Hello,

We sell small flying toys through our own web shop, and we'd like you to design a caged mini camera quadcopter. Beginners will fly it indoors and watch its video on a phone; it must also obey our 2.4 GHz handset. We expect to sell 200,000 a year.

Most of our returns for this kind of toy come from falls, worn motors and batteries put in wrongly. It must survive a fall of 1 m onto a hard floor, again and again. The customer must be able to change the battery without tools, and not the wrong way round. Our returns desk must be able to change one motor in ten minutes with a hand screwdriver, without scrapping the body.

It travels in a flat mailer, so keep it within 120 x 100 x 40 mm with nothing to fit after unpacking. It should weigh 37 g ready to fly. The listing will say 3.7 V, 11 W in flight and 0.09 hours in the air, about 5.4 minutes. It needs enough lift in hand for a beginner to stop a descent: at least one and a half times its weight.

It will meet walls, curtains and faces, and the blades must touch none of them. It will be tested to EN 71-1 and EN 62115 before we list it.

We can pay 9 US dollars ex works, boxed, without the handset. The maker is a toy moulder with a bench assembly line. Their large shells in stiff plastic don't fill reliably below 1 mm of wall, and their presses take tools with two side slides at most.

Regards,
Product manager

---

**What a fall and a hover ask for**

The parts add up to about 43 g: shell 10.3, frame and motor caps 6.6, motors 10.4, battery cassette 9.8, boards 2.8, propellers 0.7, small parts 2.2 and wires 0.6. That is over the 37 g asked for, so I size everything for 43 g.

Each rotor then carries 43 / 4 = 10.8 g in hover. Lift of one and a half times the weight needs 16 g a rotor. A 1 m fall brings 0.043 x 9.81 x 1 = 0.42 J, or about 0.1 J for each of four feet.

**A cage that closes above and below**

Four separate ring guards would be lighter, but a curtain can fall in from above. I use one rim round all four rotors, with a diamond lattice over and under them.

The rotors stand at x ±30.8 and y ±22.7 mm and are 36 mm across. That leaves 9.4 mm between the discs on each side and 1 mm from a blade tip to the nearest post socket. The whole measures 105 x 89.5 x 33 mm, including the lens window.

The bars are about 1 mm wide, above and below. Parallel bars leave gaps of about 17.6 mm. Walls stay out, but a finger can get in. Along the rim the upper bars' outer faces lie less than 3 mm above the blades, so loose cloth or a cheek pressed into a gap may touch them. A closer lattice would add weight and block more air, but both lattices need gaps too small for a child's finger. The upper one must also rise, within the 40 - 33 = 7 mm left, until cloth and cheeks stay clear.

**A spine for everything that isn't a rotor**

A narrow box runs from nose to tail between the rotors. The battery slides in at the tail, the flight board lies above it, and the camera and lamps sit in the nose. I could hang the battery underneath instead. Its 9.2 mm case would then end 1.5 mm above the ground and take the blow whenever the arms bend. Inside the spine it is protected, and the centre of mass stays close to the middle of the rotors.

**Direct drive at nine dollars**

Brushless motors would last longer, but each needs a three-phase controller. The price decides for brushed coreless motors, 7 x 16 mm, each switched by one transistor.

Gears would allow a larger, slower propeller. At 100 mm of length, with the same gaps, 41.2 mm would fit. Ideal hover power falls with diameter, so that saves 1 - 36/41.2 = 13 % before gear losses. It costs four gear pairs and four more shafts. I press the propeller straight onto the 0.8 mm motor shaft, and the motor's own sleeves are the only bearings.

- **Hover:** an estimated 0.47 mN m at 30,700 rpm and 0.97 A.
- **Limit:** the controller holds each motor at 1.55 A. That gives 0.8 mN m at 40,000 rpm and an estimated 18 g of lift, so 4 x 18 / 43 = 1.7 times the weight.
- **Voltage at the limit:** 40,000 / 17,000 + 1.55 x 0.5 = 3.13 V. Little is left for losses when the cell is low: the controller then lowers the current limit to keep the rail above 3.2 V, and lift falls with it.

**One cell, and what it can give**

In hover a motor takes (30,700 / 17,000 + 0.97 x 0.5) x 0.97 = 2.2 W. Four take 8.9 W and the video board 0.9 W; the rest of the 11 W covers lamps, control and losses. A 300 mAh cell holds 0.3 x 3.7 = 1.11 Wh. That is 0.10 h at 11 W, or 0.09 h if a tenth stays in the cell.

The cell may give 25 x 0.3 = 7.5 A. Unchecked, four motors would take 8 A. At the limit they take 6.2 A, and 0.3 A goes to video and lamps.

**Stiff above, tough below**

The upper shell is ABS, because its lattice passes little more than 1 mm above the blades and must not sag. PP would save over a gram but is much less stiff, and even a raised lattice must hold off a cheek that leans on it. The shell's skin is 1 mm through, the thinnest that the maker can fill. A skin of 1 mm measured upright would be only 1 x cos 29° = 0.87 mm through where it slopes most, so there it is 1.16 mm upright and 1.16 x cos 29° = 1.01 mm through.

The lower frame is PP, which bends where ABS would crack. Its four motor cups reach more than 10 mm below the lattice and serve as feet, so a landing goes into the arms. ABS and PP shrink differently. The four sockets at the spine locate the shell, with 0.2 mm of play; those at the rim and the ends have 0.4 mm.

**Motors that come out again**

Each can is pressed between four crush ribs, 0.1 mm tight on the diameter. A snap-on cap keeps it there. A 2.5 mm hole in the cup's floor lets a pin push a worn motor out, so the frame is kept.

**Moulds with few slides**

At 200,000 a year all the plastic pieces are injection moulded.

- **Lower frame:** no slide. Steel rises through the floor to form the undersides of lugs and nibs, and these shut-offs lean 3 degrees.
- **Upper shell:** one slide, for the three holes in the nose.
- **Battery tray:** two slides, for the windows that take the lid's hooks.
- **Caps and lid:** no slide; fingers of the cavity form their catches.

The bezel is ABS, so that it can be cemented to the shell. The lens window and lamp domes are clear PC. The two foam pads are die cut.

**Battery and connectors that fit one way**

The cassette latches with a tongue in its floor. Two fingers pinch a ridge on the tongue against a fixed lip, which frees it and gives a grip for pulling. A rib on the plug keys it in tray and header. The board itself has no protection against reversed poles, so everything rests on that key.

Motor plugs have 1.25 mm pitch and are too large for the 1.0 mm lamp sockets. Lamp plugs carry two keys, which keep them out of the motor sockets. The four motor plugs are alike, though, and a run test must catch any swap.

Camera, Wi-Fi video board, cell, connectors and the ten 1.4 x 5 mm tapping screws are bought.

**Leads out of the blades' way**

Motor leads leave the foot of the cup and lie in a 1.3 mm channel in the inner arm. They rise in a duct outside the battery bay and cross above the cassette to the board. Camera, lamps and video board sit on the frame, so no lead ties the shell to it.

**Assembly and repair**

1. Press in the motors, lay their leads, snap on the caps and press on the propellers.
2. Drop in camera, video board and lamps.
3. Screw down the flight board, plug in the leads and check each motor's direction.
4. Glue bezel, window and domes into the shell, lower it and drive eight screws from below.
5. Slide in the battery.

To change a motor, take out the battery and the eight screws and lift the shell. Unplug the lead, pull off propeller and cap, and push the motor out.

**Check against the brief**

- **Size, 120 x 100 x 40 mm:** met as drawn, 105 x 89.5 x 33 mm, with nothing to fit after unpacking; the height is to be checked again with the raised lattice and soft feet.
- **Mass, 37 g:** missed, about 43 g before the changes, which add to it. Motors, shell and battery cassette make up over 30 g of it. No cheap change saves 6 g: will the buyer take and list a heavier toy?
- **3.7 V:** met, one cell.
- **11 W and 0.09 h:** missed on estimate once the changes add weight. At 43 g it just reaches both, with a tenth left in the cell, but hover power grows with weight to the power 1.5, so each further gram takes about 1.5 x 8.9 / 43 = 0.3 W: will the buyer list what a flight test then shows?
- **Lift, 1.5 times the weight:** 1.7 on estimate at 43 g, but the toy may weigh 4 x 18 / 1.5 = 48 g at most, and closer lattices also take lift; to be tested with them. The lift left on a low cell isn't shown: it must be worked out at the lowered current limit, and the controller set to land before it falls below 1.5 times the weight.
- **1 m fall, repeated:** missed on estimate. A flat fall takes the lower bars past yield and brings the blades up to the lattice. The frame should bend and not crack, but it may stay bent. The cups need firmly held soft feet, open at the push-out holes, and the lower bars more depth, proved by repeated 1 m falls, flat, on one foot, on the rim and upside down; they cost weight and part of the 7 mm.
- **Blades off walls, curtains and faces:** met for walls, as the tips turn more than 3 mm inside the rim's outer face. Missed for loose cloth and faces, because the blades run so close under the upper lattice; to be tested once it is redrawn.
- **EN 71-1 and EN 62115:** to be tested once the finger-wide gaps are closed; they are the risk for EN 71-1, and heat is for EN 62115.
- **Battery change:** met, no tools and one way round.
- **Motor change in ten minutes:** possible with a screwdriver and a pin; the time is to be tested. Brushes wear, so this job will come up; how many flights they last must be tested at hover current.
- **Handset and phone:** a 2.4 GHz radio and a Wi-Fi board are fitted; the link is to be tested.
- **Maker's limits:** met for slides, two at most. Met for wall: the shell's skin, lattice bars and skirts are 1 mm at their thinnest. The skirts start at up to 1.24 mm under the roof, for their draft takes 0.24 mm down to the lowest edge; so thick a root may leave sink marks along the openings. The filling and these marks are to be tested. Only the ribs, the lower ends of the screw posts (0.92 mm round the pilot hole) and of the battery notch's cheeks (0.94 mm), and the small steps that seat bezel and domes are thinner; thicker ribs would leave sink marks in so thin a skin.
- **9 dollars:** not costed; parts, moulding, assembly and box must be priced and summed before release. Brushed direct drive and the slide-free frame serve it.
- **Heat:** the video board has no heat spreader. It stands over an air inlet and switches off after a minute idle. Whether that is enough is open: the temperatures of this 0.9 W board, the motors and the cell must be worked out, then measured in flight and in that idle minute. If the board runs too hot, it needs a spreader.

**Still to do**

The model that follows doesn't have the closer lattices, the raised upper one, the soft feet or the deeper lower bars yet. They, their tests, the sums for cost and heat, and the buyer's answers on weight, watts and flight time hold up its release, and weight, lift and flight time must be summed anew.

design.py (build123d, millimetres) builds the pieces and their assembly, and ends with product, the parts list, where each made piece names the folder of its shop programs. Its other words: bodies: what moves as one, the first standing still; joins: how the copies of a body hold; joints: a tree, each at 0 in the pose drawn; after: joints that move first; holds_by: the pair that keeps a setting, or hand, or load; stops: copies that meet at the end of a range; cables: drawn only; order: each copy with the way it comes from, and how far; show: about six seconds of the product at work; comes_out: pulls right out; limbs: a latch, tab or flap that bends as part of its piece; yearly: how many are made in a year; spec: the ratings, loads, sizes and flows of such a product; drives: what moves each axis; balances: it walks, flies, swims or balances. Part 1 of 2:

FILE: design.py
"""Caged pocket camera quadcopter: x across, y towards the tail, z up; the four motor cups are its feet."""
import math
from functools import cache

from build123d import *


WIDTH, LENGTH, CORNER_R, BOW = 105, 89, 21, 0.4
SKIN, WALL, DRAFT, WALL_DRAFT, RIB_DRAFT, PLAY, LEAD_IN = 1, 0.9, 1, 0.7, 0.5, 0.1, 0.3
SHUT_DRAFT, COVE_R, SPINE_COVE_R = 3, 0.5, 0.35  # the lean of a window's edge where steel shuts on steel; the rounds in the shell's inside corners
EDGE_Z, CROWN, EDGE_R, CORNER_DROOP = 24, 8.9, 1, 0.8
FULL_X = 2.25  # how full the crown is across the body
ROOF_SQUEEZE = 0.993  # the roof's inside is so much shorter than its outside, which keeps it 1 mm through where it slopes
CREST = {0: 1, 6: 1, 12: 0.995, 18: 0.975, 24: 0.925, 30: 0.805, 36: 0.55, 42: 0.18, 48: -0.2}  # its share of the crown along the spine
HEM_Z, HEM_RISE = 11, 2.5  # the rim's lower edge at the nose, and its rise to the sides
TOP = 34  # above everything

# Rotors, openings and lattices
ROTOR_X, ROTOR_Y = 30.8, 22.7
BAR, UPPER_BAR, BAR_ANGLE = 1.0, 1.0, 35
BAR_SIN, BAR_COS = math.sin(math.radians(BAR_ANGLE)), math.cos(math.radians(BAR_ANGLE))
NODE_Y, NODE_R = ROTOR_Y / 2, 0.4
NODES = [(ROTOR_X + side * NODE_Y * BAR_COS / BAR_SIN, k * NODE_Y) for side, ks in ((0, (-2, 0, 2)), (1, (-1, 1)), (-1, (-1, 1))) for k in ks]  # where two bars cross
OPEN_X0, OPEN_X1, OPEN_Y, OPEN_R0, OPEN_R1 = 11.2, 50.5, 42.3, 10.5, 19.5
REBATE, REBATE_DEEP, LATTICE_DEEP, GUSSET_R = 0.4, 0.35, 1.6, 4.5
GRID_LOW, FLANGE_HIGH, GRID_HIGH, RING_HIGH = 0.3, 1.2, 1.9, 2.3  # the lower lattice and its ring, above the hem
RING_WIDE, RING_END_X = 1.8, 13.6

# Spine walls, posts and sockets
SPINE_X, SPINE_TURN = 10.55, 52  # the walls' middle; how far they follow the openings' corners
SKIRT = WALL + 0.38  # the shell's share of these walls, at its root; its draft leaves 1 mm at the lowest edge
BEND_X, BEND_Y = OPEN_X0 + OPEN_R0, OPEN_Y - OPEN_R0
SEAM_Z, SEAM_END_Z, SEAM_Y0, SEAM_Y1 = 22.3, 18, 26, 35
POST_D, SOCKET_D, POST_DX, OUTER_SOCKET_Z, POST_SINK = 3.0, 4.7, 18.2, 16.6, 1.2
POSTS = [(x, seat, seat - POST_SINK) for x, seat in ((ROTOR_X - POST_DX, SEAM_Z), (ROTOR_X + POST_DX, OUTER_SOCKET_Z))]  # x, top of the socket, foot of the post; each takes a screw from below
END_POST_R, END_POST_D, END_SOCKET_D, PIN_D, PIN_LONG = 12, 2.6, 3.5, 1.6, 2.5
END_POST_X = BEND_X - END_POST_R * math.cos(math.radians(SPINE_TURN))
END_POST_Y = BEND_Y + END_POST_R * math.sin(math.radians(SPINE_TURN))
SCREW_LONG, PILOT_D, PILOT_DEEP, CLEAR_D, HEAD_BORE_D, SCREW_FLOOR = 5, 1.1, 5.2, 1.6, 2.9, 0.9  # tapping screws 1.4 x 5, holes ISO 273 medium
FAR_EASE, FAR_LEAD_IN = 0.2, 0.2  # the spine's sockets locate the shell; those at rim and ends, and their screw holes (ISO 273 coarse), are wider, for ABS and PP shrink unlike
EASES = (0, FAR_EASE)
FLOOR_Z = 10.7  # underside of the tub
BAY_Z = FLOOR_Z + WALL

# Motors: coreless, size 716
CAN_D, CAN_LONG, SHAFT_D, SHAFT_OUT = 7, 16, 0.8, 5
CUP_D, CUP_HIGH, CUP_FLOOR, CUP_SLOT, CUP_SLOT_HIGH, HAUNCH_R = 9.1, 15.2, 1, 1.35, 4.8, 3.5
CUP_BORE, CUP_RIB, CUP_GRIP = 7.1, 0.42, 0.1  # a V-shaped crush rib behind each arm centres the can; its crest is straight, and so wide at its foot
PUSH_OUT_D = 2.5  # a hole in the cup's floor, to push a worn motor out
GATE_R, GATE_DIMPLE, GATE_DIMPLE_D = 2.4, 0.3, 1.3  # a dimple under each cup takes the vestige of a pin gate
CAN_TOP = CUP_FLOOR + CAN_LONG
# A cap shuts each motor in: its two loops snap over lugs on the cup
CAP_TOP, CAP_HOLE, CAP_R = 0.8, 5.6, 0.6
LOOP_WIDE, LOOP_THICK, LOOP_WINDOW, LOOP_BAR, LOOP_Z = 5, 0.75, 2.5, 0.9, 16.6
CATCH_Z, SNAP_ROOM = 11.7, 0.25  # the top of a loop's bar, and its room under the lug
CUP_LUG, CUP_LUG_Z, CUP_LUG_LAND, CUP_LUG_HIGH = 0.5, CATCH_Z + SNAP_ROOM, 0.8, 2.7
ARM_ANGLES = (0, 180 - 2 * BAR_ANGLE, 180, -2 * BAR_ANGLE)
GRIP = 0.05  # of the plugs in their sockets
LEAD_D, LEAD_BEND, THIN_LEAD_D = 0.6, 1.8, 0.5  # AWG 28 for the motors, AWG 30 for the rest
ARM_Z, CHANNEL, CHANNEL_FROM, LEAD_Y, NIB, NIB_LONG, NIB_AT = 14.4, 1.3, 6.8, 14.45, 0.65, 1.6, 10
DUCT_LIP_Z = 17.5  # the leads rise outside the tub's wall, behind a lip, and cross it above the battery

# Propellers: radius, leading edge (across, height), trailing edge (across, height)
PROP_D, HUB_D, HUB_BORE, HUB_HIGH, HUB_Z, NECK_D, NECK_LONG = 36, 4, 0.77, 5, 18.7, 2.3, 1.2
BORE_END, DIMPLE_D, DIMPLE_DEEP = CAN_TOP + SHAFT_OUT - HUB_Z, 0.8, 0.9  # the bore is blind, and stops on the shaft's tip
BLADE = [(1, 1.3, 3.9, -1.4, 0.6), (4, 1.7, 3.9, -2.1, 0.7), (8, 2.3, 3.8, -3.0, 1.0), (12, 2.7, 3.6, -3.6, 1.3), (15, 2.7, 3.4, -3.7, 1.5), (19, 2.6, 3.2, -3.6, 1.7)]
BLADE_TIP = [(17.1, 1.8), (PROP_D / 2, -0.4), (17.1, -2.8)]
BLADE_THICK, BLADE_EDGE, CAMBER = 0.8, 0.45, 0.15
BLADE_ANGLES = [41, 136, 40, 133]

# Nose
NOSE_Y = -LENGTH / 2
LENS_Z = 19
HOOD = [(-0.3, 6.3, 25.2), (3, 4.9, 27), (5.2, 3.4, 27.7), (7, 2, 27.3)]  # behind the nose, radius, height of the ridge
BEZEL_D, BEZEL_LONG, BEZEL_STUB_D, BEZEL_STUB, BEZEL_Y, APERTURE_D = 10.2, 1.2, 9.2, 1, -43.35, 5
WINDOW_D, WINDOW_THICK, WINDOW_DOME, WINDOW_SEAT = 8.2, 1, 0.4, 1
WINDOW_HOLLOW = 0.37  # the depth of its inner face, with which the dome has no optical power
WINDOW_FLAT = WINDOW_D / 2 - 0.5  # a flat at its lower edge keeps the gate's vestige off the bezel
# Camera and lamps stand in seats on the frame, just behind the nose, so that no lead ties the shell to it
BARREL_D, BARREL_LONG, SENSOR_WIDE, SENSOR_LONG = 5.5, 2.6, 6.5, 2.4
CAMERA_Y = BEZEL_Y + WALL + LEAD_IN + BARREL_LONG
SENSOR_Y, POCKET_X, POCKET_Z = CAMERA_Y + SENSOR_LONG, 2.3, LENS_Z + 1.5
LED_X, LED_Z, LED_TIP_Y, LED_TOE = 10.1, 15.9, -42.9, 8
LED_D, LED_LONG, LED_FLANGE_D, LED_FLANGE, LED_LEADS, LED_PITCH = 3, 5.16, 3.8, 1, 4, 2.54
DOME_D, DOME_STUB_D, DOME_STEP, DOME_HIGH, DOME_Y = 3.2, 2.6, 0.5, 0.5, -43.9

# Power key
KEY_Y, KEY_D, KEY_SLOT, KEY_NECK, KEY_ROOT_Y = 19.8, 8.1, 0.6, 2.4, 14.2
SIGN_D, SIGN_LINE, SIGN_HIGH = 4, 0.5, 0.15  # the relief that a finger finds the key by
SWITCH_Y, SWITCH_HIGH, SWITCH_TRAVEL, PIP_D, PIP_GAP = 21.5, 2.5, 0.2, 1.8, 0.2

# Flight board and what stands on it
BOARD_WIDE, BOARD_LONG, BOARD_THICK, BOARD_R, BOARD_Z = 18.2, 51, 0.8, 1, SEAM_Z
BOARD_TOP = BOARD_Z + BOARD_THICK
BOSS_X, BOSS_Y, BOSS_D = 7.1, -17.2, 3.2
PEG_X, PEG_Y, PEG_D = 7.5, 23, 1.2
LUG_X, LUG_LONG, FRONT_LUG_Y, REAR_LUG_Y, CLAMP_Y = 6.6, 5, -7.2, 20.7, 20.8
LUG_RAMP, SKI_LONG, SKI_WIDE, GUIDE_Y = 0.9, 4, 2.4, 31.5  # ramps on the lugs lead the battery in
PITCH, SOCKET_DEEP, SOCKET_HIGH, PLUG_HIGH, TAIL_D, TAIL_HOLE, TAIL_ASIDE = 1.25, 3.2, 4.2, 5.7, 0.3, 0.5, 0.45  # 1.25 mm wire-to-board connectors
MOTOR_SOCKETS = [(6, -12), (-6, -12), (-6, LEAD_Y), (6, LEAD_Y)]
FRONT_ROW_Y, LAMP_SOCKET_X = -22.8, 6.2
LAMP_PITCH, LAMP_SOCKET_WIDE, LAMP_SOCKET_DEEP, LAMP_KEY, LAMP_KEY_X = 1, 4, 2.9, 0.5, 1.1  # the lamps have 1.0 mm connectors, so that no lead fits a socket of another kind
HEADER_Y, HEADER_WIDE, HEADER_LONG, HEADER_HIGH, POWER_PITCH, POWER_PIN_D, POWER_TAIL_D, POWER_HOLE = -19, 6.6, 6, 7, 2, 1, 0.7, 0.9
BARO_AT, BARO_HIGH, PAD_WIDE, PAD_HIGH, PAD_R = (-5.8, 8.6), 0.95, 4, 3, 1
AERIAL_AT = (7.5, 9.6)
WIFI_Y, WIFI_WIDE, WIFI_LONG, WIFI_GRIP, WIFI_SLOT_Z = -29.5, 16, 16, 0.8, 18.5  # it stands upright in two slots over an air inlet, both faces free
VOLTS, CELL_AMPS, MOTOR_LIMIT = 3.7, 7.5, 1.55

# Battery cassette
BATTERY_Y, BATTERY_Z = -14, BAY_Z + 0.05
CASE_WIDE, CASE_LONG, CASE_WALL, LID_THICK, CASE_CORNER, TAIL_HIGH, BAY_PLAY = 19.2, 57.6, 0.8, 0.7, 0.6, 5.5, 0.2
CASE_ROOT = CASE_WALL + 0.13  # the drafted walls at the floor
NOTCH_WIDE, NOTCH_Z, NOTCH_GAP, CHEEK_LONG, CHEEK_X = 19.8, 23.3, 0.5, 4, 11.45  # notch and end plate widen downward by the shut-off's lean
CELL_WIDE, CELL_LONG, CELL_THICK, CELL_Y, SWELL = 16, 36, 7, 3.4, 0.7  # pouch cell 701636, with a tenth of its thickness free to swell
CELL_STOP_X, CELL_RIB_YS, CELL_LEAD_D = 5, (14, 27), 1.1
TAPE_WIDE, TAPE_LONG, TAPE_THICK = 8, 12, 1
TRAY_HIGH = CASE_WALL + CELL_THICK + SWELL
LID_LONG = CELL_Y + CELL_LONG + 0.3 + CASE_ROOT
HOOK_YS, HOOK_WIDE, HOOK_LONG, HOOK_BARB, HOOK_CATCH = (8, 20.5, 33), 3, 2.1, 0.4, 0.7  # the lid's hooks; the catch lies so far under the rim
HOOK_RELIEF = 0.3  # their backs lean away from the cell; they are short and stiff, so that the tray's walls give way outward
HOOK_X = CASE_WIDE / 2 - CASE_WALL - 0.09
POWER_PLUG_WIDE, POWER_PLUG_HIGH, POWER_PLUG_OUT, POWER_PLUG_IN, POWER_KEY, POWER_KEY_HIGH = 4.6, 3.4, 5.2, 2, 1.2, 0.7
POWER_Z = BATTERY_Z + TRAY_HIGH - POWER_PLUG_HIGH / 2
LATCH_WIDE, LATCH_THICK, LATCH_ROOT, LATCH_TIP, LATCH_SLOT, LATCH_LIFT = 15, 1.3, LID_LONG + 0.5, 55.2, 1, 5
BARB_Y, BARB_LONG, BARB_WIDE, BARB_HIGH, CATCH_PLAY = 54.2, 2.6, 2.6, 0.85, 0.3
THUMB_WIDE, THUMB_LONG, THUMB_HIGH, PINCH_GAP = 8, 1.2, 4.4, 2  # the latch's ridge, the fixed pull lip behind it, and the room between them
GUIDE_X, CASE_TOP = CASE_WIDE / 2 + BAY_PLAY, BATTERY_Z + TRAY_HIGH + LID_THICK
LUG_Z, DUCT_X = CASE_TOP + 0.15, GUIDE_X + WALL
DUCT_LIP_X = DUCT_X + LEAD_D + PLAY
WINDOWS = [(1.4, -42, -36.2), (7, -35.2, -21.4), (4.6, -20, -14.4), (8.4, -13, -9.2), (4.8, -7.8, -1.6), (8.4, -0.2, 8.6), (8.4, 10, 18.7), (4.8, 20.1, 30.3), (8.4, 31.7, 35.7)]  # in the floor, for lightness and cooling: half width, from y, to y

QUARTERS = [(1, -1), (-1, -1), (-1, 1), (1, 1)]  # front left, front right, rear right, rear left
UP, DOWN = (Align.CENTER, Align.CENTER, Align.MIN), (Align.CENTER, Align.CENTER, Align.MAX)
# The rear left cup, with x along its inner arm; the leads lie on the -y side of that arm
ARM = Location((ROTOR_X, ROTOR_Y, 0), 180 + BAR_ANGLE)
CUP_GATES = [(sx * ROTOR_X, sy * (ROTOR_Y - GATE_R)) for sx, sy in QUARTERS]
# The left lamp, looking along -y from the back of its flange
LAMP = Location((LED_X, LED_TIP_Y, 0), LED_TOE) * Pos(0, LED_LONG)


def four(x, y):
    return [(sx * x, sy * y) for sx, sy in QUARTERS]


def both_sides(solids):
    return [*solids, *(s.mirror(Plane.YZ) for s in solids)]


def all_quarters(solids):
    return both_sides([*solids, *(s.mirror(Plane.XZ) for s in solids)])


def drafted(plan, root, tip, draft=RIB_DRAFT):
    """Each face of the plan drawn from height root to height tip, growing slimmer by the draft."""
    faces = [f if f.normal_at().Z > 0 else -f for f in plan.faces()]
    solids = [Solid.extrude_taper(f, (0, 0, abs(tip - root)), draft) for f in faces]
    return [(s if tip > root else s.mirror(Plane.XY)).moved(Location((0, 0, root))) for s in solids]


def rib(x0, x1, y0, y1, root, tip, draft=RIB_DRAFT):
    """A drafted rib whose tip has the given plan."""
    grow = abs(tip - root) * math.tan(math.radians(draft))
    with BuildSketch() as plan:
        with Locations(((x0 + x1) / 2, (y0 + y1) / 2)):
            Rectangle(abs(x1 - x0) + 2 * grow, abs(y1 - y0) + 2 * grow)
    return drafted(plan.sketch, root, tip, draft)[0]


def under_ledge(x0, x1, y0, y1, z, wall):
    """The air from the floor up to a ledge at height z: its three open sides lean as shut-offs, the side that lies towards wall has plain draft."""
    spare = 2
    with BuildPart() as air:
        add(rib(x0, x1, y0, y1, FLOOR_Z - 1, z, SHUT_DRAFT))
        with Locations((-spare * wall[0], -spare * wall[1])):
            add(rib(x0 - spare, x1 + spare, y0 - spare, y1 + spare, FLOOR_Z - 1, z), mode=Mode.INTERSECT)
    return air.solid()


def shut_cone(r, z0, z1, way):
    """A cone about z with the radius r at z0, that widens (1) or narrows (-1) up to z1 by the shut-off's lean."""
    return Solid.make_cone(r, r + way * (z1 - z0) * math.tan(math.radians(SHUT_DRAFT)), z1 - z0, Plane((0, 0, z0), x_dir=(-1, 0, 0), z_dir=(0, 0, 1)))


def peg(x, y, d, root, tip, lead=0):
    """A drafted round post whose tip has the diameter d, and a chamfer of lead."""
    long, slope = abs(tip - root), math.tan(math.radians(RIB_DRAFT))
    with BuildPart() as post:
        Cone(d / 2 + long * slope, d / 2, long, align=UP)
        if lead:
            chamfer(post.edges().sort_by(Axis.Z)[-1], lead)
    return post.solid().moved(Plane((x, y, root), x_dir=(0, 1, 0), z_dir=(0, 0, tip - root)).location)


def mouth(x, y, d, z, way, lead=LEAD_IN):
    """The chamfer of a bore d that opens at height z, upward (1) or downward (-1)."""
    return Solid.make_cone(d / 2 - 0.1, d / 2 + lead + 0.1, lead + 0.2, Plane((x, y, z - way * (lead + 0.1)), x_dir=(0, 1, 0), z_dir=(0, 0, way)))


def pocket(x0, x1, y0, y1, top, floor):
    """The air in a drafted pocket that opens upward, with a chamfer round its mouth."""
    with BuildPart() as air:
        add(rib(x0, x1, y0, y1, top + 0.1, floor))
        with BuildSketch(Plane.XY.offset(top + 0.1)):
            with Locations(((x0 + x1) / 2, (y0 + y1) / 2)):
                Rectangle(abs(x1 - x0) + 2 * LEAD_IN + 0.2, abs(y1 - y0) + 2 * LEAD_IN + 0.2)
        extrude(amount=-LEAD_IN - 0.1, taper=45)
    return air.solid()


def saddle(d, y0, y1, z, top):
    """The air in a U-shaped seat for something round that lies along y at height z; its sides open upward."""
    with BuildPart() as air:
        with BuildSketch(Plane.XZ.offset(-y0)):
            with BuildLine():
                arc = ThreePointArc((-d / 2, z), (0, z - d / 2), (d / 2, z))
                Polyline(arc @ 1, (d / 2 + LEAD_IN, top + 0.1), (-d / 2 - LEAD_IN, top + 0.1), arc @ 0)
            make_face()
        extrude(amount=y0 - y1)
    return air.solid()


def along_x(outline, x0, x1):
    """An outline in y and z, drawn from x0 to x1."""
    with BuildPart() as prism:
        with BuildSketch(Plane.YZ.offset(x0)):
            Polygon(*outline, align=None)
        extrude(amount=x1 - x0, dir=(1, 0, 0))
    return prism.solid()


def pin(x, y, d, z0, z1):
    return Solid.make_cylinder(d / 2, abs(z1 - z0), Plane((x, y, min(z0, z1))))


# ---------------------------------------------------------------- the skin
def skin_z(x, y):
    """Height of the cushion-shaped top."""
    u, v = abs(x) / (WIDTH / 2), abs(y) / (LENGTH / 2)
    return EDGE_Z + CROWN * (1 - u**FULL_X) * CREST[abs(y)] - CORNER_DROOP * (u * v) ** 2


@cache
def skin(squeeze=1):
    stations = sorted({*CREST, *(-y for y in CREST)})
    return Face.make_surface_from_array_of_points([[(x, squeeze * y, skin_z(x, y)) for y in stations] for x in range(-56, 57, 7)], tol=0.01, min_deg=3, max_deg=3)


def cushion(drop, squeeze=1):
    """All that lies more than drop under the top; squeezed along y, it lies deeper where the top slopes to nose and tail."""
    return Solid.extrude(skin(squeeze).moved(Location((0, 0, -drop))), (0, 0, -40))


def hem_z(x):
    return HEM_Z + HEM_RISE * (2 * x / WIDTH) ** 2


@cache
def dish(lift):
    """All that lies under the rim's lower edge, raised by lift."""
    reach = 0.75 * WIDTH
    with BuildPart() as under:
        with BuildSketch(Plane.XZ.offset(-LENGTH)):
            with BuildLine():
                arc = Bezier((-reach, hem_z(reach) + lift), (0, 2 * HEM_Z - hem_z(reach) + lift), (reach, hem_z(reach) + lift))
                Polyline(arc @ 1, (reach, -30), (-reach, -30), arc @ 0)
            make_face()
        extrude(amount=2 * LENGTH)
    return under.part


@cache
def outline(inset):
    """The plan of the rim: straight sides, bowed nose and tail."""
    x, y = WIDTH / 2 - inset, LENGTH / 2 - inset
    corner = y - BOW * (x / (WIDTH / 2 - CORNER_R)) ** 2
    with BuildSketch() as plan:
        with BuildLine():
            ThreePointArc((-x, -corner), (0, -y), (x, -corner))
            Line((x, -corner), (x, corner))
            ThreePointArc((x, corner), (0, y), (-x, corner))
            Line((-x, corner), (-x, -corner))
        make_face()
        fillet(plan.vertices(), CORNER_R - inset)
    return plan.sketch


@cache
def drum(inset):
    """The rim's drafted outline as a solid."""
    return drafted(outline(inset), HEM_Z - 1, TOP, DRAFT)[0]


@cache
def opening(grow):
    """The plan of the long opening on the +x side."""
    with BuildSketch() as plan:
        with Locations(((OPEN_X0 + OPEN_X1) / 2, 0)):
            Rectangle(OPEN_X1 - OPEN_X0 + 2 * grow, 2 * (OPEN_Y + grow))
        fillet(plan.vertices().group_by(Axis.X)[0], OPEN_R0 + grow)
        fillet(plan.vertices().group_by(Axis.X)[-1], OPEN_R1 + grow)
    return plan.sketch


@cache
def cells(grow, bar, gusset_r=0):
    """The air between the bars of one opening; the small triangles at the posts stay filled."""
    with BuildSketch() as plan:
        add(opening(grow))
        with Locations(*[(ROTOR_X, y) for y in (-ROTOR_Y, 0, ROTOR_Y)]):
            for angle in (BAR_ANGLE, -BAR_ANGLE):
                Rectangle(WIDTH / 1.5, bar, rotation=angle, mode=Mode.SUBTRACT)
        add([f for f in plan.faces() if f.area < 25], mode=Mode.SUBTRACT)
        fillet([v for v in plan.vertices() if any(math.dist((v.X, v.Y), node) < 1.2 * bar for node in NODES)], NODE_R)
        if gusset_r:
            fillet([v for v in plan.vertices() if v.X < OPEN_X0 + 0.01 and abs(v.Y) < ROTOR_Y], gusset_r)
    return plan.sketch


@cache
def spine_plan(thick):
    """One wall of the spine: straight, then round the corners of the opening."""
    with BuildSketch() as plan:
        with BuildLine():
            radius = BEND_X - SPINE_X
            Line((SPINE_X, -BEND_Y), (SPINE_X, BEND_Y))
            for end in (-1, 1):
                CenterArc((BEND_X, end * BEND_Y), radius, 180, -end * SPINE_TURN)
            offset(amount=thick / 2, side=Side.BOTH)
        make_face()
    return plan.sketch


@cache
def under_seam():
    """All that lies under the seam between the shell's skirts and the tub's walls."""
    with BuildPart() as under:
        with BuildSketch(Plane.YZ):
            half = [(LENGTH, 0), (LENGTH, SEAM_END_Z), (SEAM_Y1, SEAM_END_Z), (SEAM_Y0, SEAM_Z)]
            Polygon(*half, *[(-y, z) for y, z in reversed(half)], align=None)
        extrude(amount=WIDTH / 4, both=True)
    return under.part


# ---------------------------------------------------------------- upper shell
@cache
def shell_outside():
    """The cushion with its camera hood, less the rebates, the lattice's cells and the slot round the key."""
    with BuildPart() as hood:
        for back, radius, ridge in HOOD:
            with BuildSketch(Plane.XZ.offset(-NOSE_Y - back)):
                with Locations(Location((0, ridge - radius), -90)):
                    Circle(radius)
        loft()
        add(drum(0), mode=Mode.INTERSECT)
    with BuildPart() as rebate:
        extrude(opening(REBATE), TOP, dir=(0, 0, 1))
        add(cushion(REBATE_DEEP), mode=Mode.SUBTRACT)
    with BuildSketch() as keyhole:
        for grow, mode in ((KEY_SLOT, Mode.ADD), (0, Mode.SUBTRACT)):
            with Locations((0, KEY_Y)):
                Circle(KEY_D / 2 + grow, mode=mode)
                Rectangle(KEY_NECK + 2 * grow, KEY_Y - KEY_ROOT_Y, align=(Align.CENTER, Align.MAX), mode=mode)
    with BuildPart() as sign:
        with BuildSketch(Plane.XY.offset(TOP)):
            with Locations((0, KEY_Y)):
                Circle(SIGN_D / 2)
                Circle(SIGN_D / 2 - SIGN_LINE, mode=Mode.SUBTRACT)
                Rectangle(3 * SIGN_LINE, SIGN_D, align=(Align.CENTER, Align.MAX), mode=Mode.SUBTRACT)
                Rectangle(SIGN_LINE, 0.6 * SIGN_D, align=(Align.CENTER, Align.MAX))
        extrude(amount=2, dir=(0, 0, -1))
        add(cushion(-SIGN_HIGH), mode=Mode.INTERSECT)
    with BuildPart() as body:
        add(drum(0))
        add(cushion(0), mode=Mode.INTERSECT)
        fillet(body.faces().sort_by(Axis.Z)[-1].edges(), EDGE_R)
        add([hood.part, *sign.solids()])
        add(both_sides(rebate.solids()), mode=Mode.SUBTRACT)
        add(both_sides(drafted(cells(0, UPPER_BAR, GUSSET_R), TOP, EDGE_Z - 4)), mode=Mode.SUBTRACT)
        extrude(Pos(0, 0, TOP) * keyhole.sketch, 4, dir=(0, 0, -1), mode=Mode.SUBTRACT)
    return body.part


@cache
def bezel_seat():
    """A shoulder behind the nose for the bezel."""
    with BuildPart() as seat:
        with BuildSketch(Plane.XZ.offset(-BEZEL_Y - WALL)):
            r = BEZEL_STUB_D / 2 + WALL + PLAY
            with BuildLine():
                arc = ThreePointArc((-r, LENS_Z), (0, LENS_Z - r), (r, LENS_Z))
                Polyline(arc @ 1, (r + 0.15, TOP), (-r - 0.15, TOP), arc @ 0)
            make_face()
        extrude(amount=2 * WALL)
    return seat.solid()


@cache
def shell_fittings():
    """What hangs from the roof: skirts, posts, ribs, the bezel's seat and the key's pip."""
    with BuildPart() as side:
        add(drafted(spine_plan(SKIRT), TOP, SEAM_END_Z - 1))
        add(under_seam(), mode=Mode.SUBTRACT)
        add(rib(NOTCH_WIDE / 2 + 0.15, CHEEK_X, LENGTH / 2 - CHEEK_LONG, LENGTH / 2, TOP, BAY_Z + PLAY))  # a cheek of the battery's notch
        # Ribs hold down the flight board, the video board and the lamp
        add(rib(PEG_X + 0.3, SPINE_X, CLAMP_Y - WALL / 2, CLAMP_Y + WALL / 2, TOP, BOARD_TOP + 0.05))
        add(rib(WIFI_WIDE / 4, WIFI_WIDE / 4 + WALL, WIFI_Y - 1.2, WIFI_Y + 1.2, TOP, BAY_Z + WIFI_LONG + 0.05))
        add(rib(-1, 1, -LED_FLANGE - 1.6, -LED_FLANGE - 1.6 + WALL, TOP, LED_Z + LED_D / 2 + 0.05).moved(LAMP))
    with BuildPart() as bearers:
        # Three ribs in each corner of the rim bear on the lower ring
        add(rib(ROTOR_X - WALL / 2, ROTOR_X + WALL / 2, OPEN_Y + 0.15, LENGTH / 2, TOP, HEM_Z))
        add(rib(OPEN_X1 + 0.15, WIDTH / 2, ROTOR_Y - WALL / 2, ROTOR_Y + WALL / 2, TOP, HEM_Z))
        with Locations(Location((OPEN_X1 - OPEN_R1, OPEN_Y - OPEN_R1), BAR_ANGLE)):
            add(rib(OPEN_R1 + 0.15, OPEN_R1 + 2, -WALL / 2, WALL / 2, TOP, HEM_Z))
        add(dish(RING_HIGH), mode=Mode.SUBTRACT)
    with BuildPart() as quarter:
        for (x, seat, foot), wall_x in zip(POSTS, (SPINE_X, WIDTH / 2)):
            add([peg(x, NODE_Y, POST_D, TOP, foot, LEAD_IN), rib(x, wall_x, NODE_Y - WALL / 2, NODE_Y + WALL / 2, TOP, seat + PLAY)])
            add([peg(x, NODE_Y, PILOT_D - 0.15, foot, foot + 11.6), mouth(x, NODE_Y, PILOT_D, foot, -1, 0.2)], mode=Mode.SUBTRACT)  # cored up to the roof
        add(peg(END_POST_X, END_POST_Y, END_POST_D, TOP, SEAM_END_Z))
        add(peg(END_POST_X, END_POST_Y, PIN_D - 2 * PLAY, SEAM_END_Z, SEAM_END_Z - PIN_LONG, LEAD_IN))
        add(rib(END_POST_X - WALL / 2, END_POST_X + WALL / 2, END_POST_Y, LENGTH / 2, TOP, SEAM_END_Z + PLAY))
        add(rib(SPINE_X, DUCT_X + LEAD_D, LEAD_Y - WALL / 2, LEAD_Y + WALL / 2, TOP, SEAM_Z + PLAY))  # roofs the motor leads' duct
    over_camera = rib(-POCKET_X, POCKET_X, CAMERA_Y + 0.5, CAMERA_Y + 0.5 + WALL, TOP, LENS_Z + SENSOR_WIDE / 2 + 0.05)
    pip = peg(0, SWITCH_Y, PIP_D, TOP, BOARD_TOP + SWITCH_HIGH + PIP_GAP)
    return [*both_sides(side.solids()), *all_quarters([*quarter.solids(), *bearers.solids()]), bezel_seat(), over_camera, pip]


@cache
def shell_room():
    """The hollow under the roof and the lattices, rounded where they meet rim, skirts and the bezel's seat, with the battery's notch in the tail."""
    between_skirts = rib(SKIRT / 2 - SPINE_X, SPINE_X - SKIRT / 2, -LENGTH, LENGTH, HEM_Z - 2, TOP)
    with BuildPart() as spine:
        add(cushion(SKIN, ROOF_SQUEEZE))
        add(drum(SKIN), mode=Mode.INTERSECT)
        add(between_skirts, mode=Mode.INTERSECT)
        add(bezel_seat(), mode=Mode.SUBTRACT)
        fillet(spine.faces().sort_by(Axis.Z)[-1].edges(), SPINE_COVE_R)
    with BuildPart() as room:
        add(cushion(LATTICE_DEEP))
        add(drum(SKIN), mode=Mode.INTERSECT)
        fillet(room.faces().sort_by(Axis.Z)[-1].edges(), COVE_R)
        add(between_skirts, mode=Mode.SUBTRACT)
        add(spine.part)
        add(shell_fittings(), mode=Mode.SUBTRACT)
        add(rib(-NOTCH_WIDE / 2, NOTCH_WIDE / 2, LENGTH / 2 - CHEEK_LONG - 1, LENGTH / 2 + 2, HEM_Z - 2, NOTCH_Z, SHUT_DRAFT))
    return room.part


@cache
def nose_holes():
    """The stepped seats of the bezel and of the two lamps' domes."""
    with BuildPart() as holes:
        with BuildSketch(Plane.XZ.offset(-NOSE_Y + 1)):
            with Locations((0, LENS_Z)):
                Circle((BEZEL_STUB_D + PLAY) / 2)
            with Locations((LED_X, LED_Z), (-LED_X, LED_Z)):
                Circle((DOME_STUB_D + PLAY) / 2)
        extrude(amount=NOSE_Y - 1 - BEZEL_Y - WALL - 0.3)
        with BuildSketch(Plane.XZ.offset(-NOSE_Y + 1)):
            with Locations((LED_X, LED_Z), (-LED_X, LED_Z)):
                Circle(DOME_D / 2 + PLAY)
        extrude(amount=NOSE_Y - 1 - DOME_Y)
        with BuildSketch(Plane.XZ.offset(-NOSE_Y + 1)):
            with Locations((0, LENS_Z)):
                Circle(BEZEL_D / 2 + PLAY)
        extrude(amount=NOSE_Y - 1 - BEZEL_Y)
    return holes.part


@cache
def make_upper_shell():
    with BuildPart() as shell:
        add(shell_outside())
        add(shell_room(), mode=Mode.SUBTRACT)
        add(dish(0), mode=Mode.SUBTRACT)
        add(nose_holes(), mode=Mode.SUBTRACT)
    return shell.part


# ---------------------------------------------------------------- lower frame
def haunch(under):
    """The round web under an arm where it meets its cup, along x."""
    x = CUP_D / 2
    with BuildPart() as web:
        with BuildSketch(Plane.XZ):
            with BuildLine():
                arc = RadiusArc((x - 0.1, under - HAUNCH_R), (x + HAUNCH_R, under + 0.1), HAUNCH_R + 0.1)
                Polyline(arc @ 1, (x + HAUNCH_R, under + 0.6), (x - 0.5, under + 0.6), (x - 0.5, under - HAUNCH_R), arc @ 0)
            make_face()
        extrude(amount=BAR, both=True)
        add(rib(0, CUP_D, 0.08 - BAR / 2, BAR / 2 - 0.08, under + 1, under - HAUNCH_R - 0.1), mode=Mode.INTERSECT)
    return web.solid()


def on_arm(along, aside):
    """A place beside the rear left inner arm, on the leads' side."""
    return ROTOR_X - along * BAR_COS - aside * BAR_SIN, ROTOR_Y - along * BAR_SIN + aside * BAR_COS


def arm_reach(aside, y):
    """How far along the inner arm a line beside it comes to y."""
    return (ROTOR_Y + aside * BAR_COS - y) / BAR_SIN


def arm_plan(near, far, y0, y1, start, end_x):
    """A strip beside the inner arm, between near and far, that turns towards the spine between y0 and y1."""
    return on_arm(start, near), on_arm(start, far), on_arm(arm_reach(far, y1), far), (end_x, y1), (end_x, y0), on_arm(arm_reach(near, y0), near)


def cup_lugs():
    """The two ramped lugs that the cap's loops snap over."""
    r = CUP_D / 2
    with BuildPart() as lugs:
        with BuildSketch(Plane.XZ):
            Polygon((r - 0.4, CUP_LUG_Z), (r + CUP_LUG, CUP_LUG_Z), (r + CUP_LUG, CUP_LUG_Z + CUP_LUG_LAND), (r - 0.1, CUP_LUG_Z + CUP_LUG_HIGH), (r - 0.4, CUP_LUG_Z + CUP_LUG_HIGH), align=None)
        revolve()
        Box(LOOP_WINDOW - 3 * PLAY, 2 * CUP_D, CUP_HIGH, align=UP, mode=Mode.INTERSECT)
    return lugs.solids()


@cache
def frame_quarter():
    """One motor cup with its haunches and lugs, the deep arm and the duct for the leads, and the spine's sockets."""
    under = hem_z(ROTOR_X) + GRID_LOW + 0.3
    duct_y = LEAD_Y + CHANNEL / 2 + WALL
    with BuildPart() as quarter:
        with BuildSketch(Plane.XZ):
            Polygon((0, 0), (CUP_D / 2 - 0.15, 0), (CUP_D / 2, under - 0.2), (CUP_D / 2 - 0.03, CUP_HIGH), (0, CUP_HIGH), align=None)
        cup = revolve(mode=Mode.PRIVATE)
        with Locations(ARM):
            add(cup)
            add([haunch(FLOOR_Z), *(haunch(under).rotate(Axis.Z, a) for a in ARM_ANGLES[1:])])
        with Locations((ROTOR_X, ROTOR_Y)):
            add(cup_lugs())
        with BuildSketch(mode=Mode.PRIVATE) as arm:
            Polygon(*arm_plan(-BAR / 2 - 0.07, BAR / 2 + CHANNEL + WALL, NODE_Y, duct_y, CAN_D / 2 - 0.5, SPINE_X), align=None)
        add(drafted(arm.sketch, FLOOR_Z, ARM_Z, WALL_DRAFT))
        add(rib(SPINE_X, DUCT_LIP_X + WALL + LEAD_IN, LEAD_Y, duct_y + 0.05, FLOOR_Z, SEAM_Z - 1))
        add(rib(GUIDE_X, SPINE_X, 2 * LEAD_Y - duct_y, duct_y, BAY_Z - 0.3, LUG_Z))  # parts the duct from the battery's bay
        add(peg(POSTS[0][0], NODE_Y, SOCKET_D, FLOOR_Z, SEAM_Z))
        add(peg(END_POST_X, END_POST_Y, END_SOCKET_D, FLOOR_Z, SEAM_END_Z))
    return quarter.solids()


def nib_plan(grow=0):
    """The nib that reaches over the arm's channel from its outer wall: from x, to x, from y, to y."""
    y = -BAR / 2 - CHANNEL - PLAY
    return NIB_AT - grow, NIB_AT + NIB_LONG + grow, y, y + NIB + grow


def duct_lip_plan(grow=0):
    """The same over the upright duct."""
    y = LEAD_Y + CHANNEL / 2 + PLAY
    return DUCT_LIP_X - grow, DUCT_LIP_X + WALL + grow, y - NIB - grow, y


def slit_cone(lap=0):
    """The leads' slit opens upward inside this cone and downward outside it; the cone runs through the thickness of the cup's wall."""
    return shut_cone(CUP_BORE / 2 + 0.2 + lap, CUP_FLOOR, CUP_HIGH + 0.1, 1)


@cache
def frame_hollows():
    """What is open upward: cup bores, lead channels, the sockets' seats, the seats in the nose, the board screws' pilots and the bay's sill."""
    r, grip = CUP_BORE / 2, (CAN_D - CUP_GRIP) / 2
    with BuildSketch() as vee:
        apex = grip - CUP_RIB / 2
        Polygon((apex, 0), (apex + 1, -1), (apex + 1, 1), align=None)
    with BuildPart() as bore:
        with BuildSketch(Plane.XZ):
            Polygon((0, CUP_FLOOR), (r, CUP_FLOOR), (r + 0.2, CUP_HIGH + 0.1), (0, CUP_HIGH + 0.1), align=None)
        revolve()
        add([drafted(vee.sketch, 0, CUP_HIGH + 1)[0].rotate(Axis.Z, a) for a in ARM_ANGLES], mode=Mode.SUBTRACT)
        with BuildSketch(Plane.XZ):
            Polygon((0, CUP_FLOOR), (grip, CUP_FLOOR), (grip, CUP_HIGH - 0.8), (r + LEAD_IN + 0.05, CUP_HIGH + 0.1), (0, CUP_HIGH + 0.1), align=None)
        revolve()
        add(rib(CAN_D / 2 - 0.7, CHANNEL_FROM, -BAR / 2 - PLAY / 2, PLAY / 2 - BAR / 2 - CHANNEL, CUP_HIGH + 1, CUP_FLOOR) & slit_cone(0.05))
    with BuildPart() as channel:
        with BuildSketch(Plane.XY.offset(BAY_Z)):
            Polygon(*arm_plan(BAR / 2, BAR / 2 + CHANNEL, LEAD_Y - CHANNEL / 2, LEAD_Y + CHANNEL / 2, CAN_D / 2 - 0.7, DUCT_X), align=None)
        extrude(amount=SEAM_Z + 1 - BAY_Z, dir=(0, 0, 1), taper=-RIB_DRAFT)
        with BuildSketch(Plane.XZ.offset(-LEAD_Y)):
            Polygon((DUCT_X + 0.3, LUG_Z - 1.4), (GUIDE_X + 0.35, LUG_Z), (GUIDE_X, LUG_Z), (GUIDE_X, SEAM_Z + 1), (DUCT_X + 0.3, SEAM_Z + 1), align=None)
        extrude(amount=CHANNEL / 2, both=True)
        add([rib(*nib_plan(), ARM_Z - WALL, ARM_Z).moved(ARM), rib(*duct_lip_plan(), DUCT_LIP_Z, SEAM_Z - 1)], mode=Mode.SUBTRACT)
    quarter = [bore.solid().moved(ARM), channel.solid(), peg(END_POST_X, END_POST_Y, PIN_D + FAR_EASE, SEAM_END_Z + 1, SEAM_END_Z - PIN_LONG - 0.3),
               mouth(END_POST_X, END_POST_Y, PIN_D + FAR_EASE, SEAM_END_Z, 1, FAR_LEAD_IN)]
    for (x, seat, foot), ease, lead in zip(POSTS, EASES, (LEAD_IN, FAR_LEAD_IN)):
        quarter += [pin(x, NODE_Y, POST_D + 2 * PLAY + ease, foot, seat + 1), mouth(x, NODE_Y, POST_D + 2 * PLAY + ease, seat, 1, lead)]
    lamp = [saddle(LED_D + PLAY, -LED_FLANGE - 1.2, -LED_FLANGE, LED_Z, LED_Z + 1), pocket(-0.5, 0.5, 0, WALL + 2 * PLAY, LED_Z + 1, LED_Z - LED_D / 2)]
    side = [peg(BOSS_X, BOSS_Y, PILOT_D - 0.05, BOARD_Z + 1, BOARD_Z - PILOT_DEEP), mouth(BOSS_X, BOSS_Y, PILOT_D, BOARD_Z, 1), *(s.moved(LAMP) for s in lamp),
            pocket(WIFI_WIDE / 2 - 2, WIFI_WIDE / 2 + PLAY, WIFI_Y - BOARD_THICK / 2 - 0.05, WIFI_Y + BOARD_THICK / 2 + 0.05, WIFI_SLOT_Z, BAY_Z)]
    half = (SENSOR_WIDE + PLAY) / 2  # the square pocket clocks the camera
    camera = [pocket(-half, half, CAMERA_Y - PLAY / 2, SENSOR_Y + PLAY / 2, POCKET_Z, LENS_Z - SENSOR_WIDE / 2), saddle(BARREL_D + PLAY, CAMERA_Y - 1.2, CAMERA_Y, LENS_Z, POCKET_Z)]
    end = LENGTH / 2 - WALL - 0.5
    sill = along_x([(end - 1.4, BAY_Z + 0.1), (end + 0.1, BAY_Z - 0.4), (end + 1, BAY_Z - 0.4), (end + 1, BAY_Z + 0.1)], -NOTCH_WIDE / 2, NOTCH_WIDE / 2)
    return [*all_quarters(quarter), *both_sides(side), *camera, sill]


def under_lugs():
    """The undersides of the front and the rear lug, in y and z: each rises towards the tail, the rear one to the height of the notch."""
    front, rear = FRONT_LUG_Y + LUG_LONG, REAR_LUG_Y + LUG_LONG
    return [(FRONT_LUG_Y, LUG_Z), (front - 2.5, LUG_Z), (front, LUG_Z + LUG_RAMP)], [(REAR_LUG_Y, LUG_Z), (rear - 1, LUG_Z), (rear + SKI_LONG, NOTCH_Z)]


@cache
def frame_piercings():
    """What is open downward: the cups' slots, screw wells, windows under the lugs and nibs, vents and the latch's catch."""
    slot = rib(CAN_D / 2 - 0.1, CUP_D / 2 + 1, -CUP_SLOT / 2, CUP_SLOT / 2, -1, CUP_SLOT_HIGH, SHUT_DRAFT)
    cup = [slot.rotate(Axis.Z, 180 - BAR_ANGLE), slot.rotate(Axis.Z, 270 - BAR_ANGLE), pin(0, 0, PUSH_OUT_D, -1, CUP_FLOOR),
           rib(CAN_D / 2 - 0.7, CHANNEL_FROM, -BAR / 2 - 0.07, 0.03 - BAR / 2 - CHANNEL, -1, BAY_Z + 0.05).cut(slit_cone()).solid(),
           under_ledge(*nib_plan(0.05), ARM_Z - WALL, (0, -1))]
    quarter = [s.moved(ARM) for s in cup]
    quarter += [under_ledge(*duct_lip_plan(0.05), DUCT_LIP_Z, (0, 1)), peg(END_POST_X, END_POST_Y, PIN_D, FLOOR_Z - 1, SEAM_END_Z - PIN_LONG - 0.3 - WALL)]
    for (x, _, foot), under, ease in zip(POSTS, (FLOOR_Z, hem_z(POSTS[1][0] + HEAD_BORE_D / 2) + GRID_LOW), EASES):
        bearing = foot - SCREW_FLOOR
        quarter += [peg(x, NODE_Y, HEAD_BORE_D + ease, FLOOR_Z - 1, bearing), pin(x, NODE_Y, CLEAR_D + ease, bearing, foot),
                    mouth(x, NODE_Y, HEAD_BORE_D + ease, under, -1, LEAD_IN - ease / 2).fuse(pin(x, NODE_Y, HEAD_BORE_D + 2 * LEAD_IN + 0.2, under - 1, under - 0.1)).solid()]
    side = [peg(BOSS_X, BOSS_Y, 1.4, FLOOR_Z - 1, BOARD_Z - PILOT_DEEP - WALL)]
    for line in under_lugs():
        (y0, _), (y1, _) = line[0], line[-1]
        air = under_ledge(LUG_X - 0.02, GUIDE_X + 0.15, y0 - 0.02, y0 + LUG_LONG + 0.02, NOTCH_Z + 0.1, (1, 0))
        if y1 > y0 + LUG_LONG:  # on under the ski
            air = air.fuse(rib(LUG_X - 0.02, LUG_X + SKI_WIDE + 0.02, y0 + 1, y1 + 0.02, FLOOR_Z - 1, NOTCH_Z + 0.1, SHUT_DRAFT))
        side.append((air & along_x([(y0 - 1, 0), (y0 - 1, LUG_Z), *line[1:], (y1 + 1, line[-1][1]), (y1 + 1, 0)], 0, SPINE_X)).solid())
    catch = BATTERY_Y + BARB_Y + CATCH_PLAY
    latch = [(LATCH_WIDE / 2 + 0.4, catch - BARB_LONG - 0.8, catch), (THUMB_WIDE / 2 + 0.5, catch - 1, LENGTH / 2)]
    middle = [rib(-half, half, y0, y1, FLOOR_Z - 1, BAY_Z + 0.1) for half, y0, y1 in WINDOWS + latch]
    dimples = [peg(x, y, GATE_DIMPLE_D, -1, GATE_DIMPLE) for x, y in CUP_GATES]
    return [*all_quarters(quarter), *both_sides(side), *middle, *dimples]

@cache
def frame_body():
    """Ring, lattices, tub and cups, before their holes."""
    root = BAY_Z - 0.3  # of all that stands on the floor
    with BuildPart() as ring:
        add(drum(SKIN + PLAY))
        add(dish(RING_HIGH), mode=Mode.INTERSECT)
        chamfer(ring.faces().sort_by(Axis.Z)[-1].edges(), LEAD_IN)
        with BuildPart(mode=Mode.SUBTRACT):
            extrude(outline(SKIN + WALL + 2 * PLAY), TOP, dir=(0, 0, 1))
            add(dish(FLANGE_HIGH), mode=Mode.SUBTRACT)
        extrude(outline(SKIN + PLAY + RING_WIDE), TOP, dir=(0, 0, 1), mode=Mode.SUBTRACT)
        Box(2 * RING_END_X, 2 * LENGTH, 2 * TOP, mode=Mode.SUBTRACT)
    with BuildPart() as lattice:
        extrude(opening(0.4), TOP, dir=(0, 0, 1))
        add(dish(GRID_HIGH), mode=Mode.INTERSECT)
        add(drafted(cells(0.6, BAR), HEM_Z + 5, HEM_Z - 1), mode=Mode.SUBTRACT)
    with BuildPart() as floor:
        with BuildSketch(Plane.XY.offset(FLOOR_Z)):
            add(outline(WALL + 0.5))
            Rectangle(2 * RING_END_X + 2.6, LENGTH, mode=Mode.INTERSECT)
            add([opening(0.05), opening(0.05).mirror(Plane.YZ)], mode=Mode.SUBTRACT)
        extrude(amount=WALL, dir=(0, 0, 1))
    with BuildPart() as side:
        add(drafted(spine_plan(WALL + 0.22), root, SEAM_Z + 1, WALL_DRAFT))
        # Battery guides, lugs and stop, and the board's bosses and pegs
        add([rib(GUIDE_X, SPINE_X + 0.3, y - 1.2, y + LUG_LONG + 1, root, SEAM_Z + 1) for y in (FRONT_LUG_Y, REAR_LUG_Y)])
        add(under_seam(), mode=Mode.INTERSECT)
        add([peg(BOSS_X, BOSS_Y, BOSS_D, root, BOARD_Z), rib(BOSS_X, SPINE_X, BOSS_Y - WALL / 2, BOSS_Y + WALL / 2, root, SEAM_END_Z),
             rib(BOSS_X - WALL / 2, BOSS_X + WALL / 2, BOSS_Y, BATTERY_Y - 0.06, root, SEAM_END_Z), rib(GUIDE_X, SPINE_X, GUIDE_Y - WALL / 2, GUIDE_Y + WALL / 2, root, SEAM_END_Z)])
        add([rib(LUG_X, SPINE_X - 0.2, y, y + LUG_LONG, LUG_Z, BOARD_Z) for y in (FRONT_LUG_Y, REAR_LUG_Y)])
        ski_y = REAR_LUG_Y + LUG_LONG
        add(along_x([(ski_y - 1, LUG_Z), (ski_y + SKI_LONG, NOTCH_Z), (ski_y + SKI_LONG, NOTCH_Z + 1.1), (ski_y, BOARD_Z), (ski_y - 1, BOARD_Z)], LUG_X, LUG_X + SKI_WIDE))
        add(peg(PEG_X, PEG_Y, PEG_D - PLAY, BOARD_Z, BOARD_TOP + 0.5, LEAD_IN))
        # The video board's slot, the camera's pocket, and two plates that take the lamp's flange between them
        add(rib(WIFI_WIDE / 2 - WIFI_GRIP, WIFI_WIDE / 2 + PLAY + WALL, WIFI_Y - BOARD_THICK / 2 - WALL - PLAY, WIFI_Y + BOARD_THICK / 2 + WALL + PLAY, root, WIFI_SLOT_Z))
        add(rib(POCKET_X, SENSOR_WIDE / 2 + PLAY + WALL, CAMERA_Y - PLAY - WALL, SENSOR_Y + PLAY + WALL, root, POCKET_Z))
        with Locations(LAMP):
            half = LED_D / 2 + WALL
            add([rib(-half, half, -LED_FLANGE - PLAY - WALL, -LED_FLANGE - PLAY, root, LED_Z + 1), rib(-0.5 - WALL, half, PLAY, PLAY + WALL, root, LED_Z + 1)])
    with BuildPart() as frame:
        add([*ring.solids(), *both_sides(lattice.solids())])
        add([peg(*at, SOCKET_D, HEM_Z - 0.5, OUTER_SOCKET_Z) for at in four(POSTS[1][0], NODE_Y)])
        add(drum(SKIN + PLAY), mode=Mode.INTERSECT)
        add(dish(GRID_LOW), mode=Mode.SUBTRACT)
        add([floor.part, *both_sides(side.solids())])
        add(all_quarters(frame_quarter()))
    return frame.part


@cache
def make_lower_frame():
    with BuildPart() as frame:
        add(frame_body())
        add(frame_hollows(), mode=Mode.SUBTRACT)
        add(frame_piercings(), mode=Mode.SUBTRACT)
    return frame.part


# ---------------------------------------------------------------- rotors
@cache
def under_blade(edge, middle):
    """All under one face of a blade along +x, that face being raised by edge at its edges and by middle at mid-chord."""
    sections = []
    for r, lead_y, lead_z, trail_y, trail_z in BLADE:
        lead, trail = Vector(lead_y, lead_z), Vector(trail_y, trail_z)
        way = (lead - trail).normalized()
        lead, trail = lead + way * 0.3 + (0, edge / way.X), trail - way * 0.3 + (0, edge / way.X)
        with BuildSketch(Plane.YZ.offset(r)) as section:
            with BuildLine():
                ThreePointArc(trail, (lead + trail) / 2 + (0, (CAMBER + middle - edge) / way.X), lead)
                Polyline(lead, (lead.X + 0.5, -NECK_LONG), (trail.X - 0.5, -NECK_LONG), trail)
            make_face()
        sections.append(section.sketch.face())
    return Solid.make_loft([s.outer_wire() for s in sections])


@cache
def blade_blank():
    """One blade's back and outline, solid downward."""
    with BuildPart() as blank:
        with BuildSketch(Plane.XY.offset(-0.5)):
            with BuildLine():
                root = BLADE[0][0] + 0.2
                edge = Spline((root, BLADE[0][3]), *[(b[0], b[3]) for b in BLADE[1:-1]], *BLADE_TIP[::-1], *[(b[0], b[1]) for b in BLADE[-2:0:-1]], (root, BLADE[0][1]))
                Line(edge @ 1, edge @ 0)
            make_face()
        extrude(amount=HUB_HIGH + 1, dir=(0, 0, 1))
        add(under_blade(BLADE_EDGE - 0.1, BLADE_THICK), mode=Mode.INTERSECT)
    return blank.solid()


@cache
def hub():
    """Hub and neck, bored for a press fit on the 0.8 mm shaft; the bore's end sets the propeller's height."""
    bore = HUB_BORE / 2
    with BuildPart() as body:
        with BuildSketch(Plane.XZ):
            Polygon((bore + 0.15, -NECK_LONG), (NECK_D / 2, -NECK_LONG), (NECK_D / 2 + 0.03, 0), (HUB_D / 2 + 0.03, 0), (HUB_D / 2 - 0.03, HUB_HIGH - 0.2), (HUB_D / 2 - 0.2, HUB_HIGH),
                    (DIMPLE_D / 2, HUB_HIGH), (DIMPLE_D / 2 - 0.05, HUB_HIGH - DIMPLE_DEEP), (0, HUB_HIGH - DIMPLE_DEEP), (0, BORE_END), (bore, BORE_END), (bore, 0.3 - NECK_LONG), align=None)
        revolve()
    return body.solid()


@cache
def make_propeller_ccw():
    with BuildPart() as blade:
        add(blade_blank())
        add(under_blade(0, 0), mode=Mode.SUBTRACT)
    with BuildPart() as propeller:
        add(hub())
        with PolarLocations(0, 2):
            add(blade.part)
    return propeller.part


def make_propeller_cw():
    with BuildPart() as propeller:
        add(make_propeller_ccw())
        mirror(about=Plane.XZ, mode=Mode.REPLACE)
    return propeller.part


def make_motor_can():
    """Can, end cap, and the central tube that carries the magnet and two sintered sleeves."""
    r, bore = CAN_D / 2, SHAFT_D / 2 + 0.02
    with BuildPart() as can:
        with BuildSketch(Plane.XZ) as profile:
            Polygon((0, 0), (r, 0), (r, CAN_LONG), (bore, CAN_LONG), (bore, 14.5), (0.7, 14.5), (0.7, 5.5), (bore, 5.5), (bore, 4), (2.35, 4), (2.35, 14.4),
                    (1.1, 14.4), (1.1, 15.4), (3.1, 15.4), (3.1, 1), (0, 1), align=None)
            fillet(profile.vertices().group_by(Axis.X)[-1].sort_by(Axis.Y)[-1], 0.25)
        revolve()
    return can.part


def cap_windows():
    """The air in the cap's two loops: it opens upward on all four sides by the shut-off's lean, and runs out along the skirt."""
    r, top = CUP_D / 2 + PLAY, CAN_TOP + CAP_TOP + 1
    with BuildPart() as air:
        add(shut_cone(r + LOOP_THICK + 0.05, CATCH_Z, top, 1))
        add(shut_cone(r - 0.03, CATCH_Z, top, -1), mode=Mode.SUBTRACT)
        add(rib(-LOOP_WINDOW / 2, LOOP_WINDOW / 2, -CUP_D, CUP_D, top, CATCH_Z, SHUT_DRAFT), mode=Mode.INTERSECT)
    return air.solids()


def make_motor_cap():
    """Its lip bears on the can and its skirt is centred by it; its origin is that of the cup."""
    r, rim, foot = CUP_D / 2, CUP_HIGH + PLAY, CATCH_Z - LOOP_BAR
    inner, outer, top = r + PLAY / 2, r + PLAY + LOOP_THICK, CAN_TOP + CAP_TOP
    with BuildPart() as loops:
        with BuildSketch(Plane.XZ):
            Polygon((inner + LEAD_IN, foot), (outer, foot), (outer + 0.05, rim), (outer, LOOP_Z - 0.6), (r - 0.3, LOOP_Z + 0.2), (r - 0.3, rim), (inner, rim), (inner + 0.04, foot + LEAD_IN), align=None)
        revolve()
        add(rib(-LOOP_WIDE / 2, LOOP_WIDE / 2, -CUP_D, CUP_D, LOOP_Z + 1, foot), mode=Mode.INTERSECT)
    with BuildPart() as cap:
        with BuildSketch(Plane.XZ) as profile:
            bore = (CAN_D + PLAY) / 2
            Polygon((bore + LEAD_IN, rim), (r, rim), (r - 0.05, top), (CAP_HOLE / 2 + LEAD_IN, top), (CAP_HOLE / 2, top - LEAD_IN), (CAP_HOLE / 2, CAN_TOP), (bore, CAN_TOP), (bore + 0.02, rim + LEAD_IN), align=None)
            fillet(profile.vertices().group_by(Axis.Y)[-1].sort_by(Axis.X)[-1], CAP_R)
        revolve()
        add(loops.solids())
        add(cap_windows(), mode=Mode.SUBTRACT)
    return cap.part


def make_motor_rotor():
    """Shaft, commutator and hollow winding."""
    r, tip = SHAFT_D / 2, CAN_LONG + SHAFT_OUT
    with BuildPart() as rotor:
        with BuildSketch(Plane.XZ):
            Polygon((0, 1.02), (r, 1.02), (r, 1.5), (0.9, 1.5), (0.9, 2.9), (2.95, 2.9), (2.95, 14.6), (2.5, 14.6), (2.5, 3.8), (r, 3.8), (r, tip - 0.1), (r - 0.1, tip), (0, tip), align=None)
        revolve()
    return rotor.part


# ---------------------------------------------------------------- camera and lamps: each looks along its +z
def make_lens_bezel():
    bore, seat = APERTURE_D / 2, BEZEL_LONG - WINDOW_SEAT
    with BuildPart() as bezel:
        with BuildSketch(Plane.XZ):
            Polygon((bore, -BEZEL_STUB), (BEZEL_STUB_D / 2 - LEAD_IN, -BEZEL_STUB), (BEZEL_STUB_D / 2, LEAD_IN - BEZEL_STUB), (BEZEL_STUB_D / 2, 0), (BEZEL_D / 2, 0),
                    (BEZEL_D / 2 - 0.02, BEZEL_LONG - 0.15), (BEZEL_D / 2 - 0.2, BEZEL_LONG), (WINDOW_D / 2 + 0.15, BEZEL_LONG), (WINDOW_D / 2, BEZEL_LONG - 0.3), (WINDOW_D / 2, seat),
                    (bore + 1, seat), (bore + 0.8, seat - 0.2), (bore + 0.3, seat - 0.2), (bore, seat - 0.5), align=None)
        revolve()
    return bezel.part


def make_lens_window():
    r, land = WINDOW_D / 2 - 0.06, 0.6
    with BuildPart() as window:
        with BuildSketch(Plane.XZ):
            with BuildLine():
                inner = TangentArc((0, WINDOW_HOLLOW), (r - land, 0), tangent=(1, 0))
                outer = TangentArc((0, WINDOW_DOME + WINDOW_THICK + 0.05), (r, WINDOW_THICK - 0.05), tangent=(1, 0))
                Polyline(inner @ 1, (r, 0), outer @ 1)
                Line(inner @ 0, outer @ 0)
            make_face()
        revolve()
        split(bisect_by=Plane.XZ.offset(WINDOW_FLAT), keep=Keep.BOTTOM)
    return window.part


def make_lamp_dome():
    r, stub = DOME_D / 2, DOME_STUB_D / 2
    with BuildPart() as dome:
        with BuildSketch(Plane.XZ):
            with BuildLine():
                crown = TangentArc((0, DOME_STEP + DOME_HIGH), (r - 0.02, DOME_STEP), tangent=(1, 0))
                Polyline(crown @ 1, (r, 0), (stub, 0), (stub, LEAD_IN - DOME_STEP), (stub - LEAD_IN, -DOME_STEP), (0, -DOME_STEP), crown @ 0)
            make_face()
        revolve()
    return dome.part


def make_camera():
    with BuildPart() as camera:
        Box(SENSOR_WIDE, SENSOR_WIDE, SENSOR_LONG, align=DOWN)
        Cylinder(BARREL_D / 2, BARREL_LONG, align=UP)
        with Locations((0, 0, BARREL_LONG)):
            Cone(0.9, 1.9, 0.6, align=DOWN, mode=Mode.SUBTRACT)
        with Locations((0, 0, BARREL_LONG - 1.1)):
            Sphere(0.9)
    return camera.part


def make_lamp():
    with BuildPart() as lamp:
        Box(LED_D, 0.5, LED_LEADS, align=DOWN)
        Cylinder(LED_FLANGE_D / 2, LED_FLANGE, align=UP)
        Cylinder(LED_D / 2, LED_LONG - LED_D / 2, align=UP)
        with Locations((0, 0, LED_LONG - LED_D / 2)):
            Sphere(LED_D / 2)
    return lamp.part


def make_wifi_module():
    """Video processor, Wi-Fi chip, memory and ribbon socket on their board."""
    with BuildPart() as module:
        Box(WIFI_WIDE, WIFI_LONG, BOARD_THICK, align=UP)
        for x, y, wide, long, high in ((-3.5, -4, 6, 6, 0.9), (4, -4.5, 5, 5, 0.9), (4, 0, 3, 2, 0.8), (0, WIFI_LONG / 2 - 4.5, 8, 3, 1.2)):
            with Locations((x, y, BOARD_THICK)):
                Box(wide, long, high, align=UP)
    return module.part


def make_foam_tape():
    """Stuck on the cell and squeezed by the lid: it stops the cell rattling, and gives as it swells."""
    with BuildPart() as tape:
        with BuildSketch():
            RectangleRounded(TAPE_WIDE, TAPE_LONG, PAD_R)
        extrude(amount=TAPE_THICK)
    return tape.part


# ---------------------------------------------------------------- flight board and its fittings
def row(poles, pitch=PITCH):
    return [(k - (poles - 1) / 2) * pitch for k in range(poles)]


SOCKET_TAILS = [(x, y + d) for x, y in MOTOR_SOCKETS for d in row(2)] + [(d, FRONT_ROW_Y) for d in row(3)]
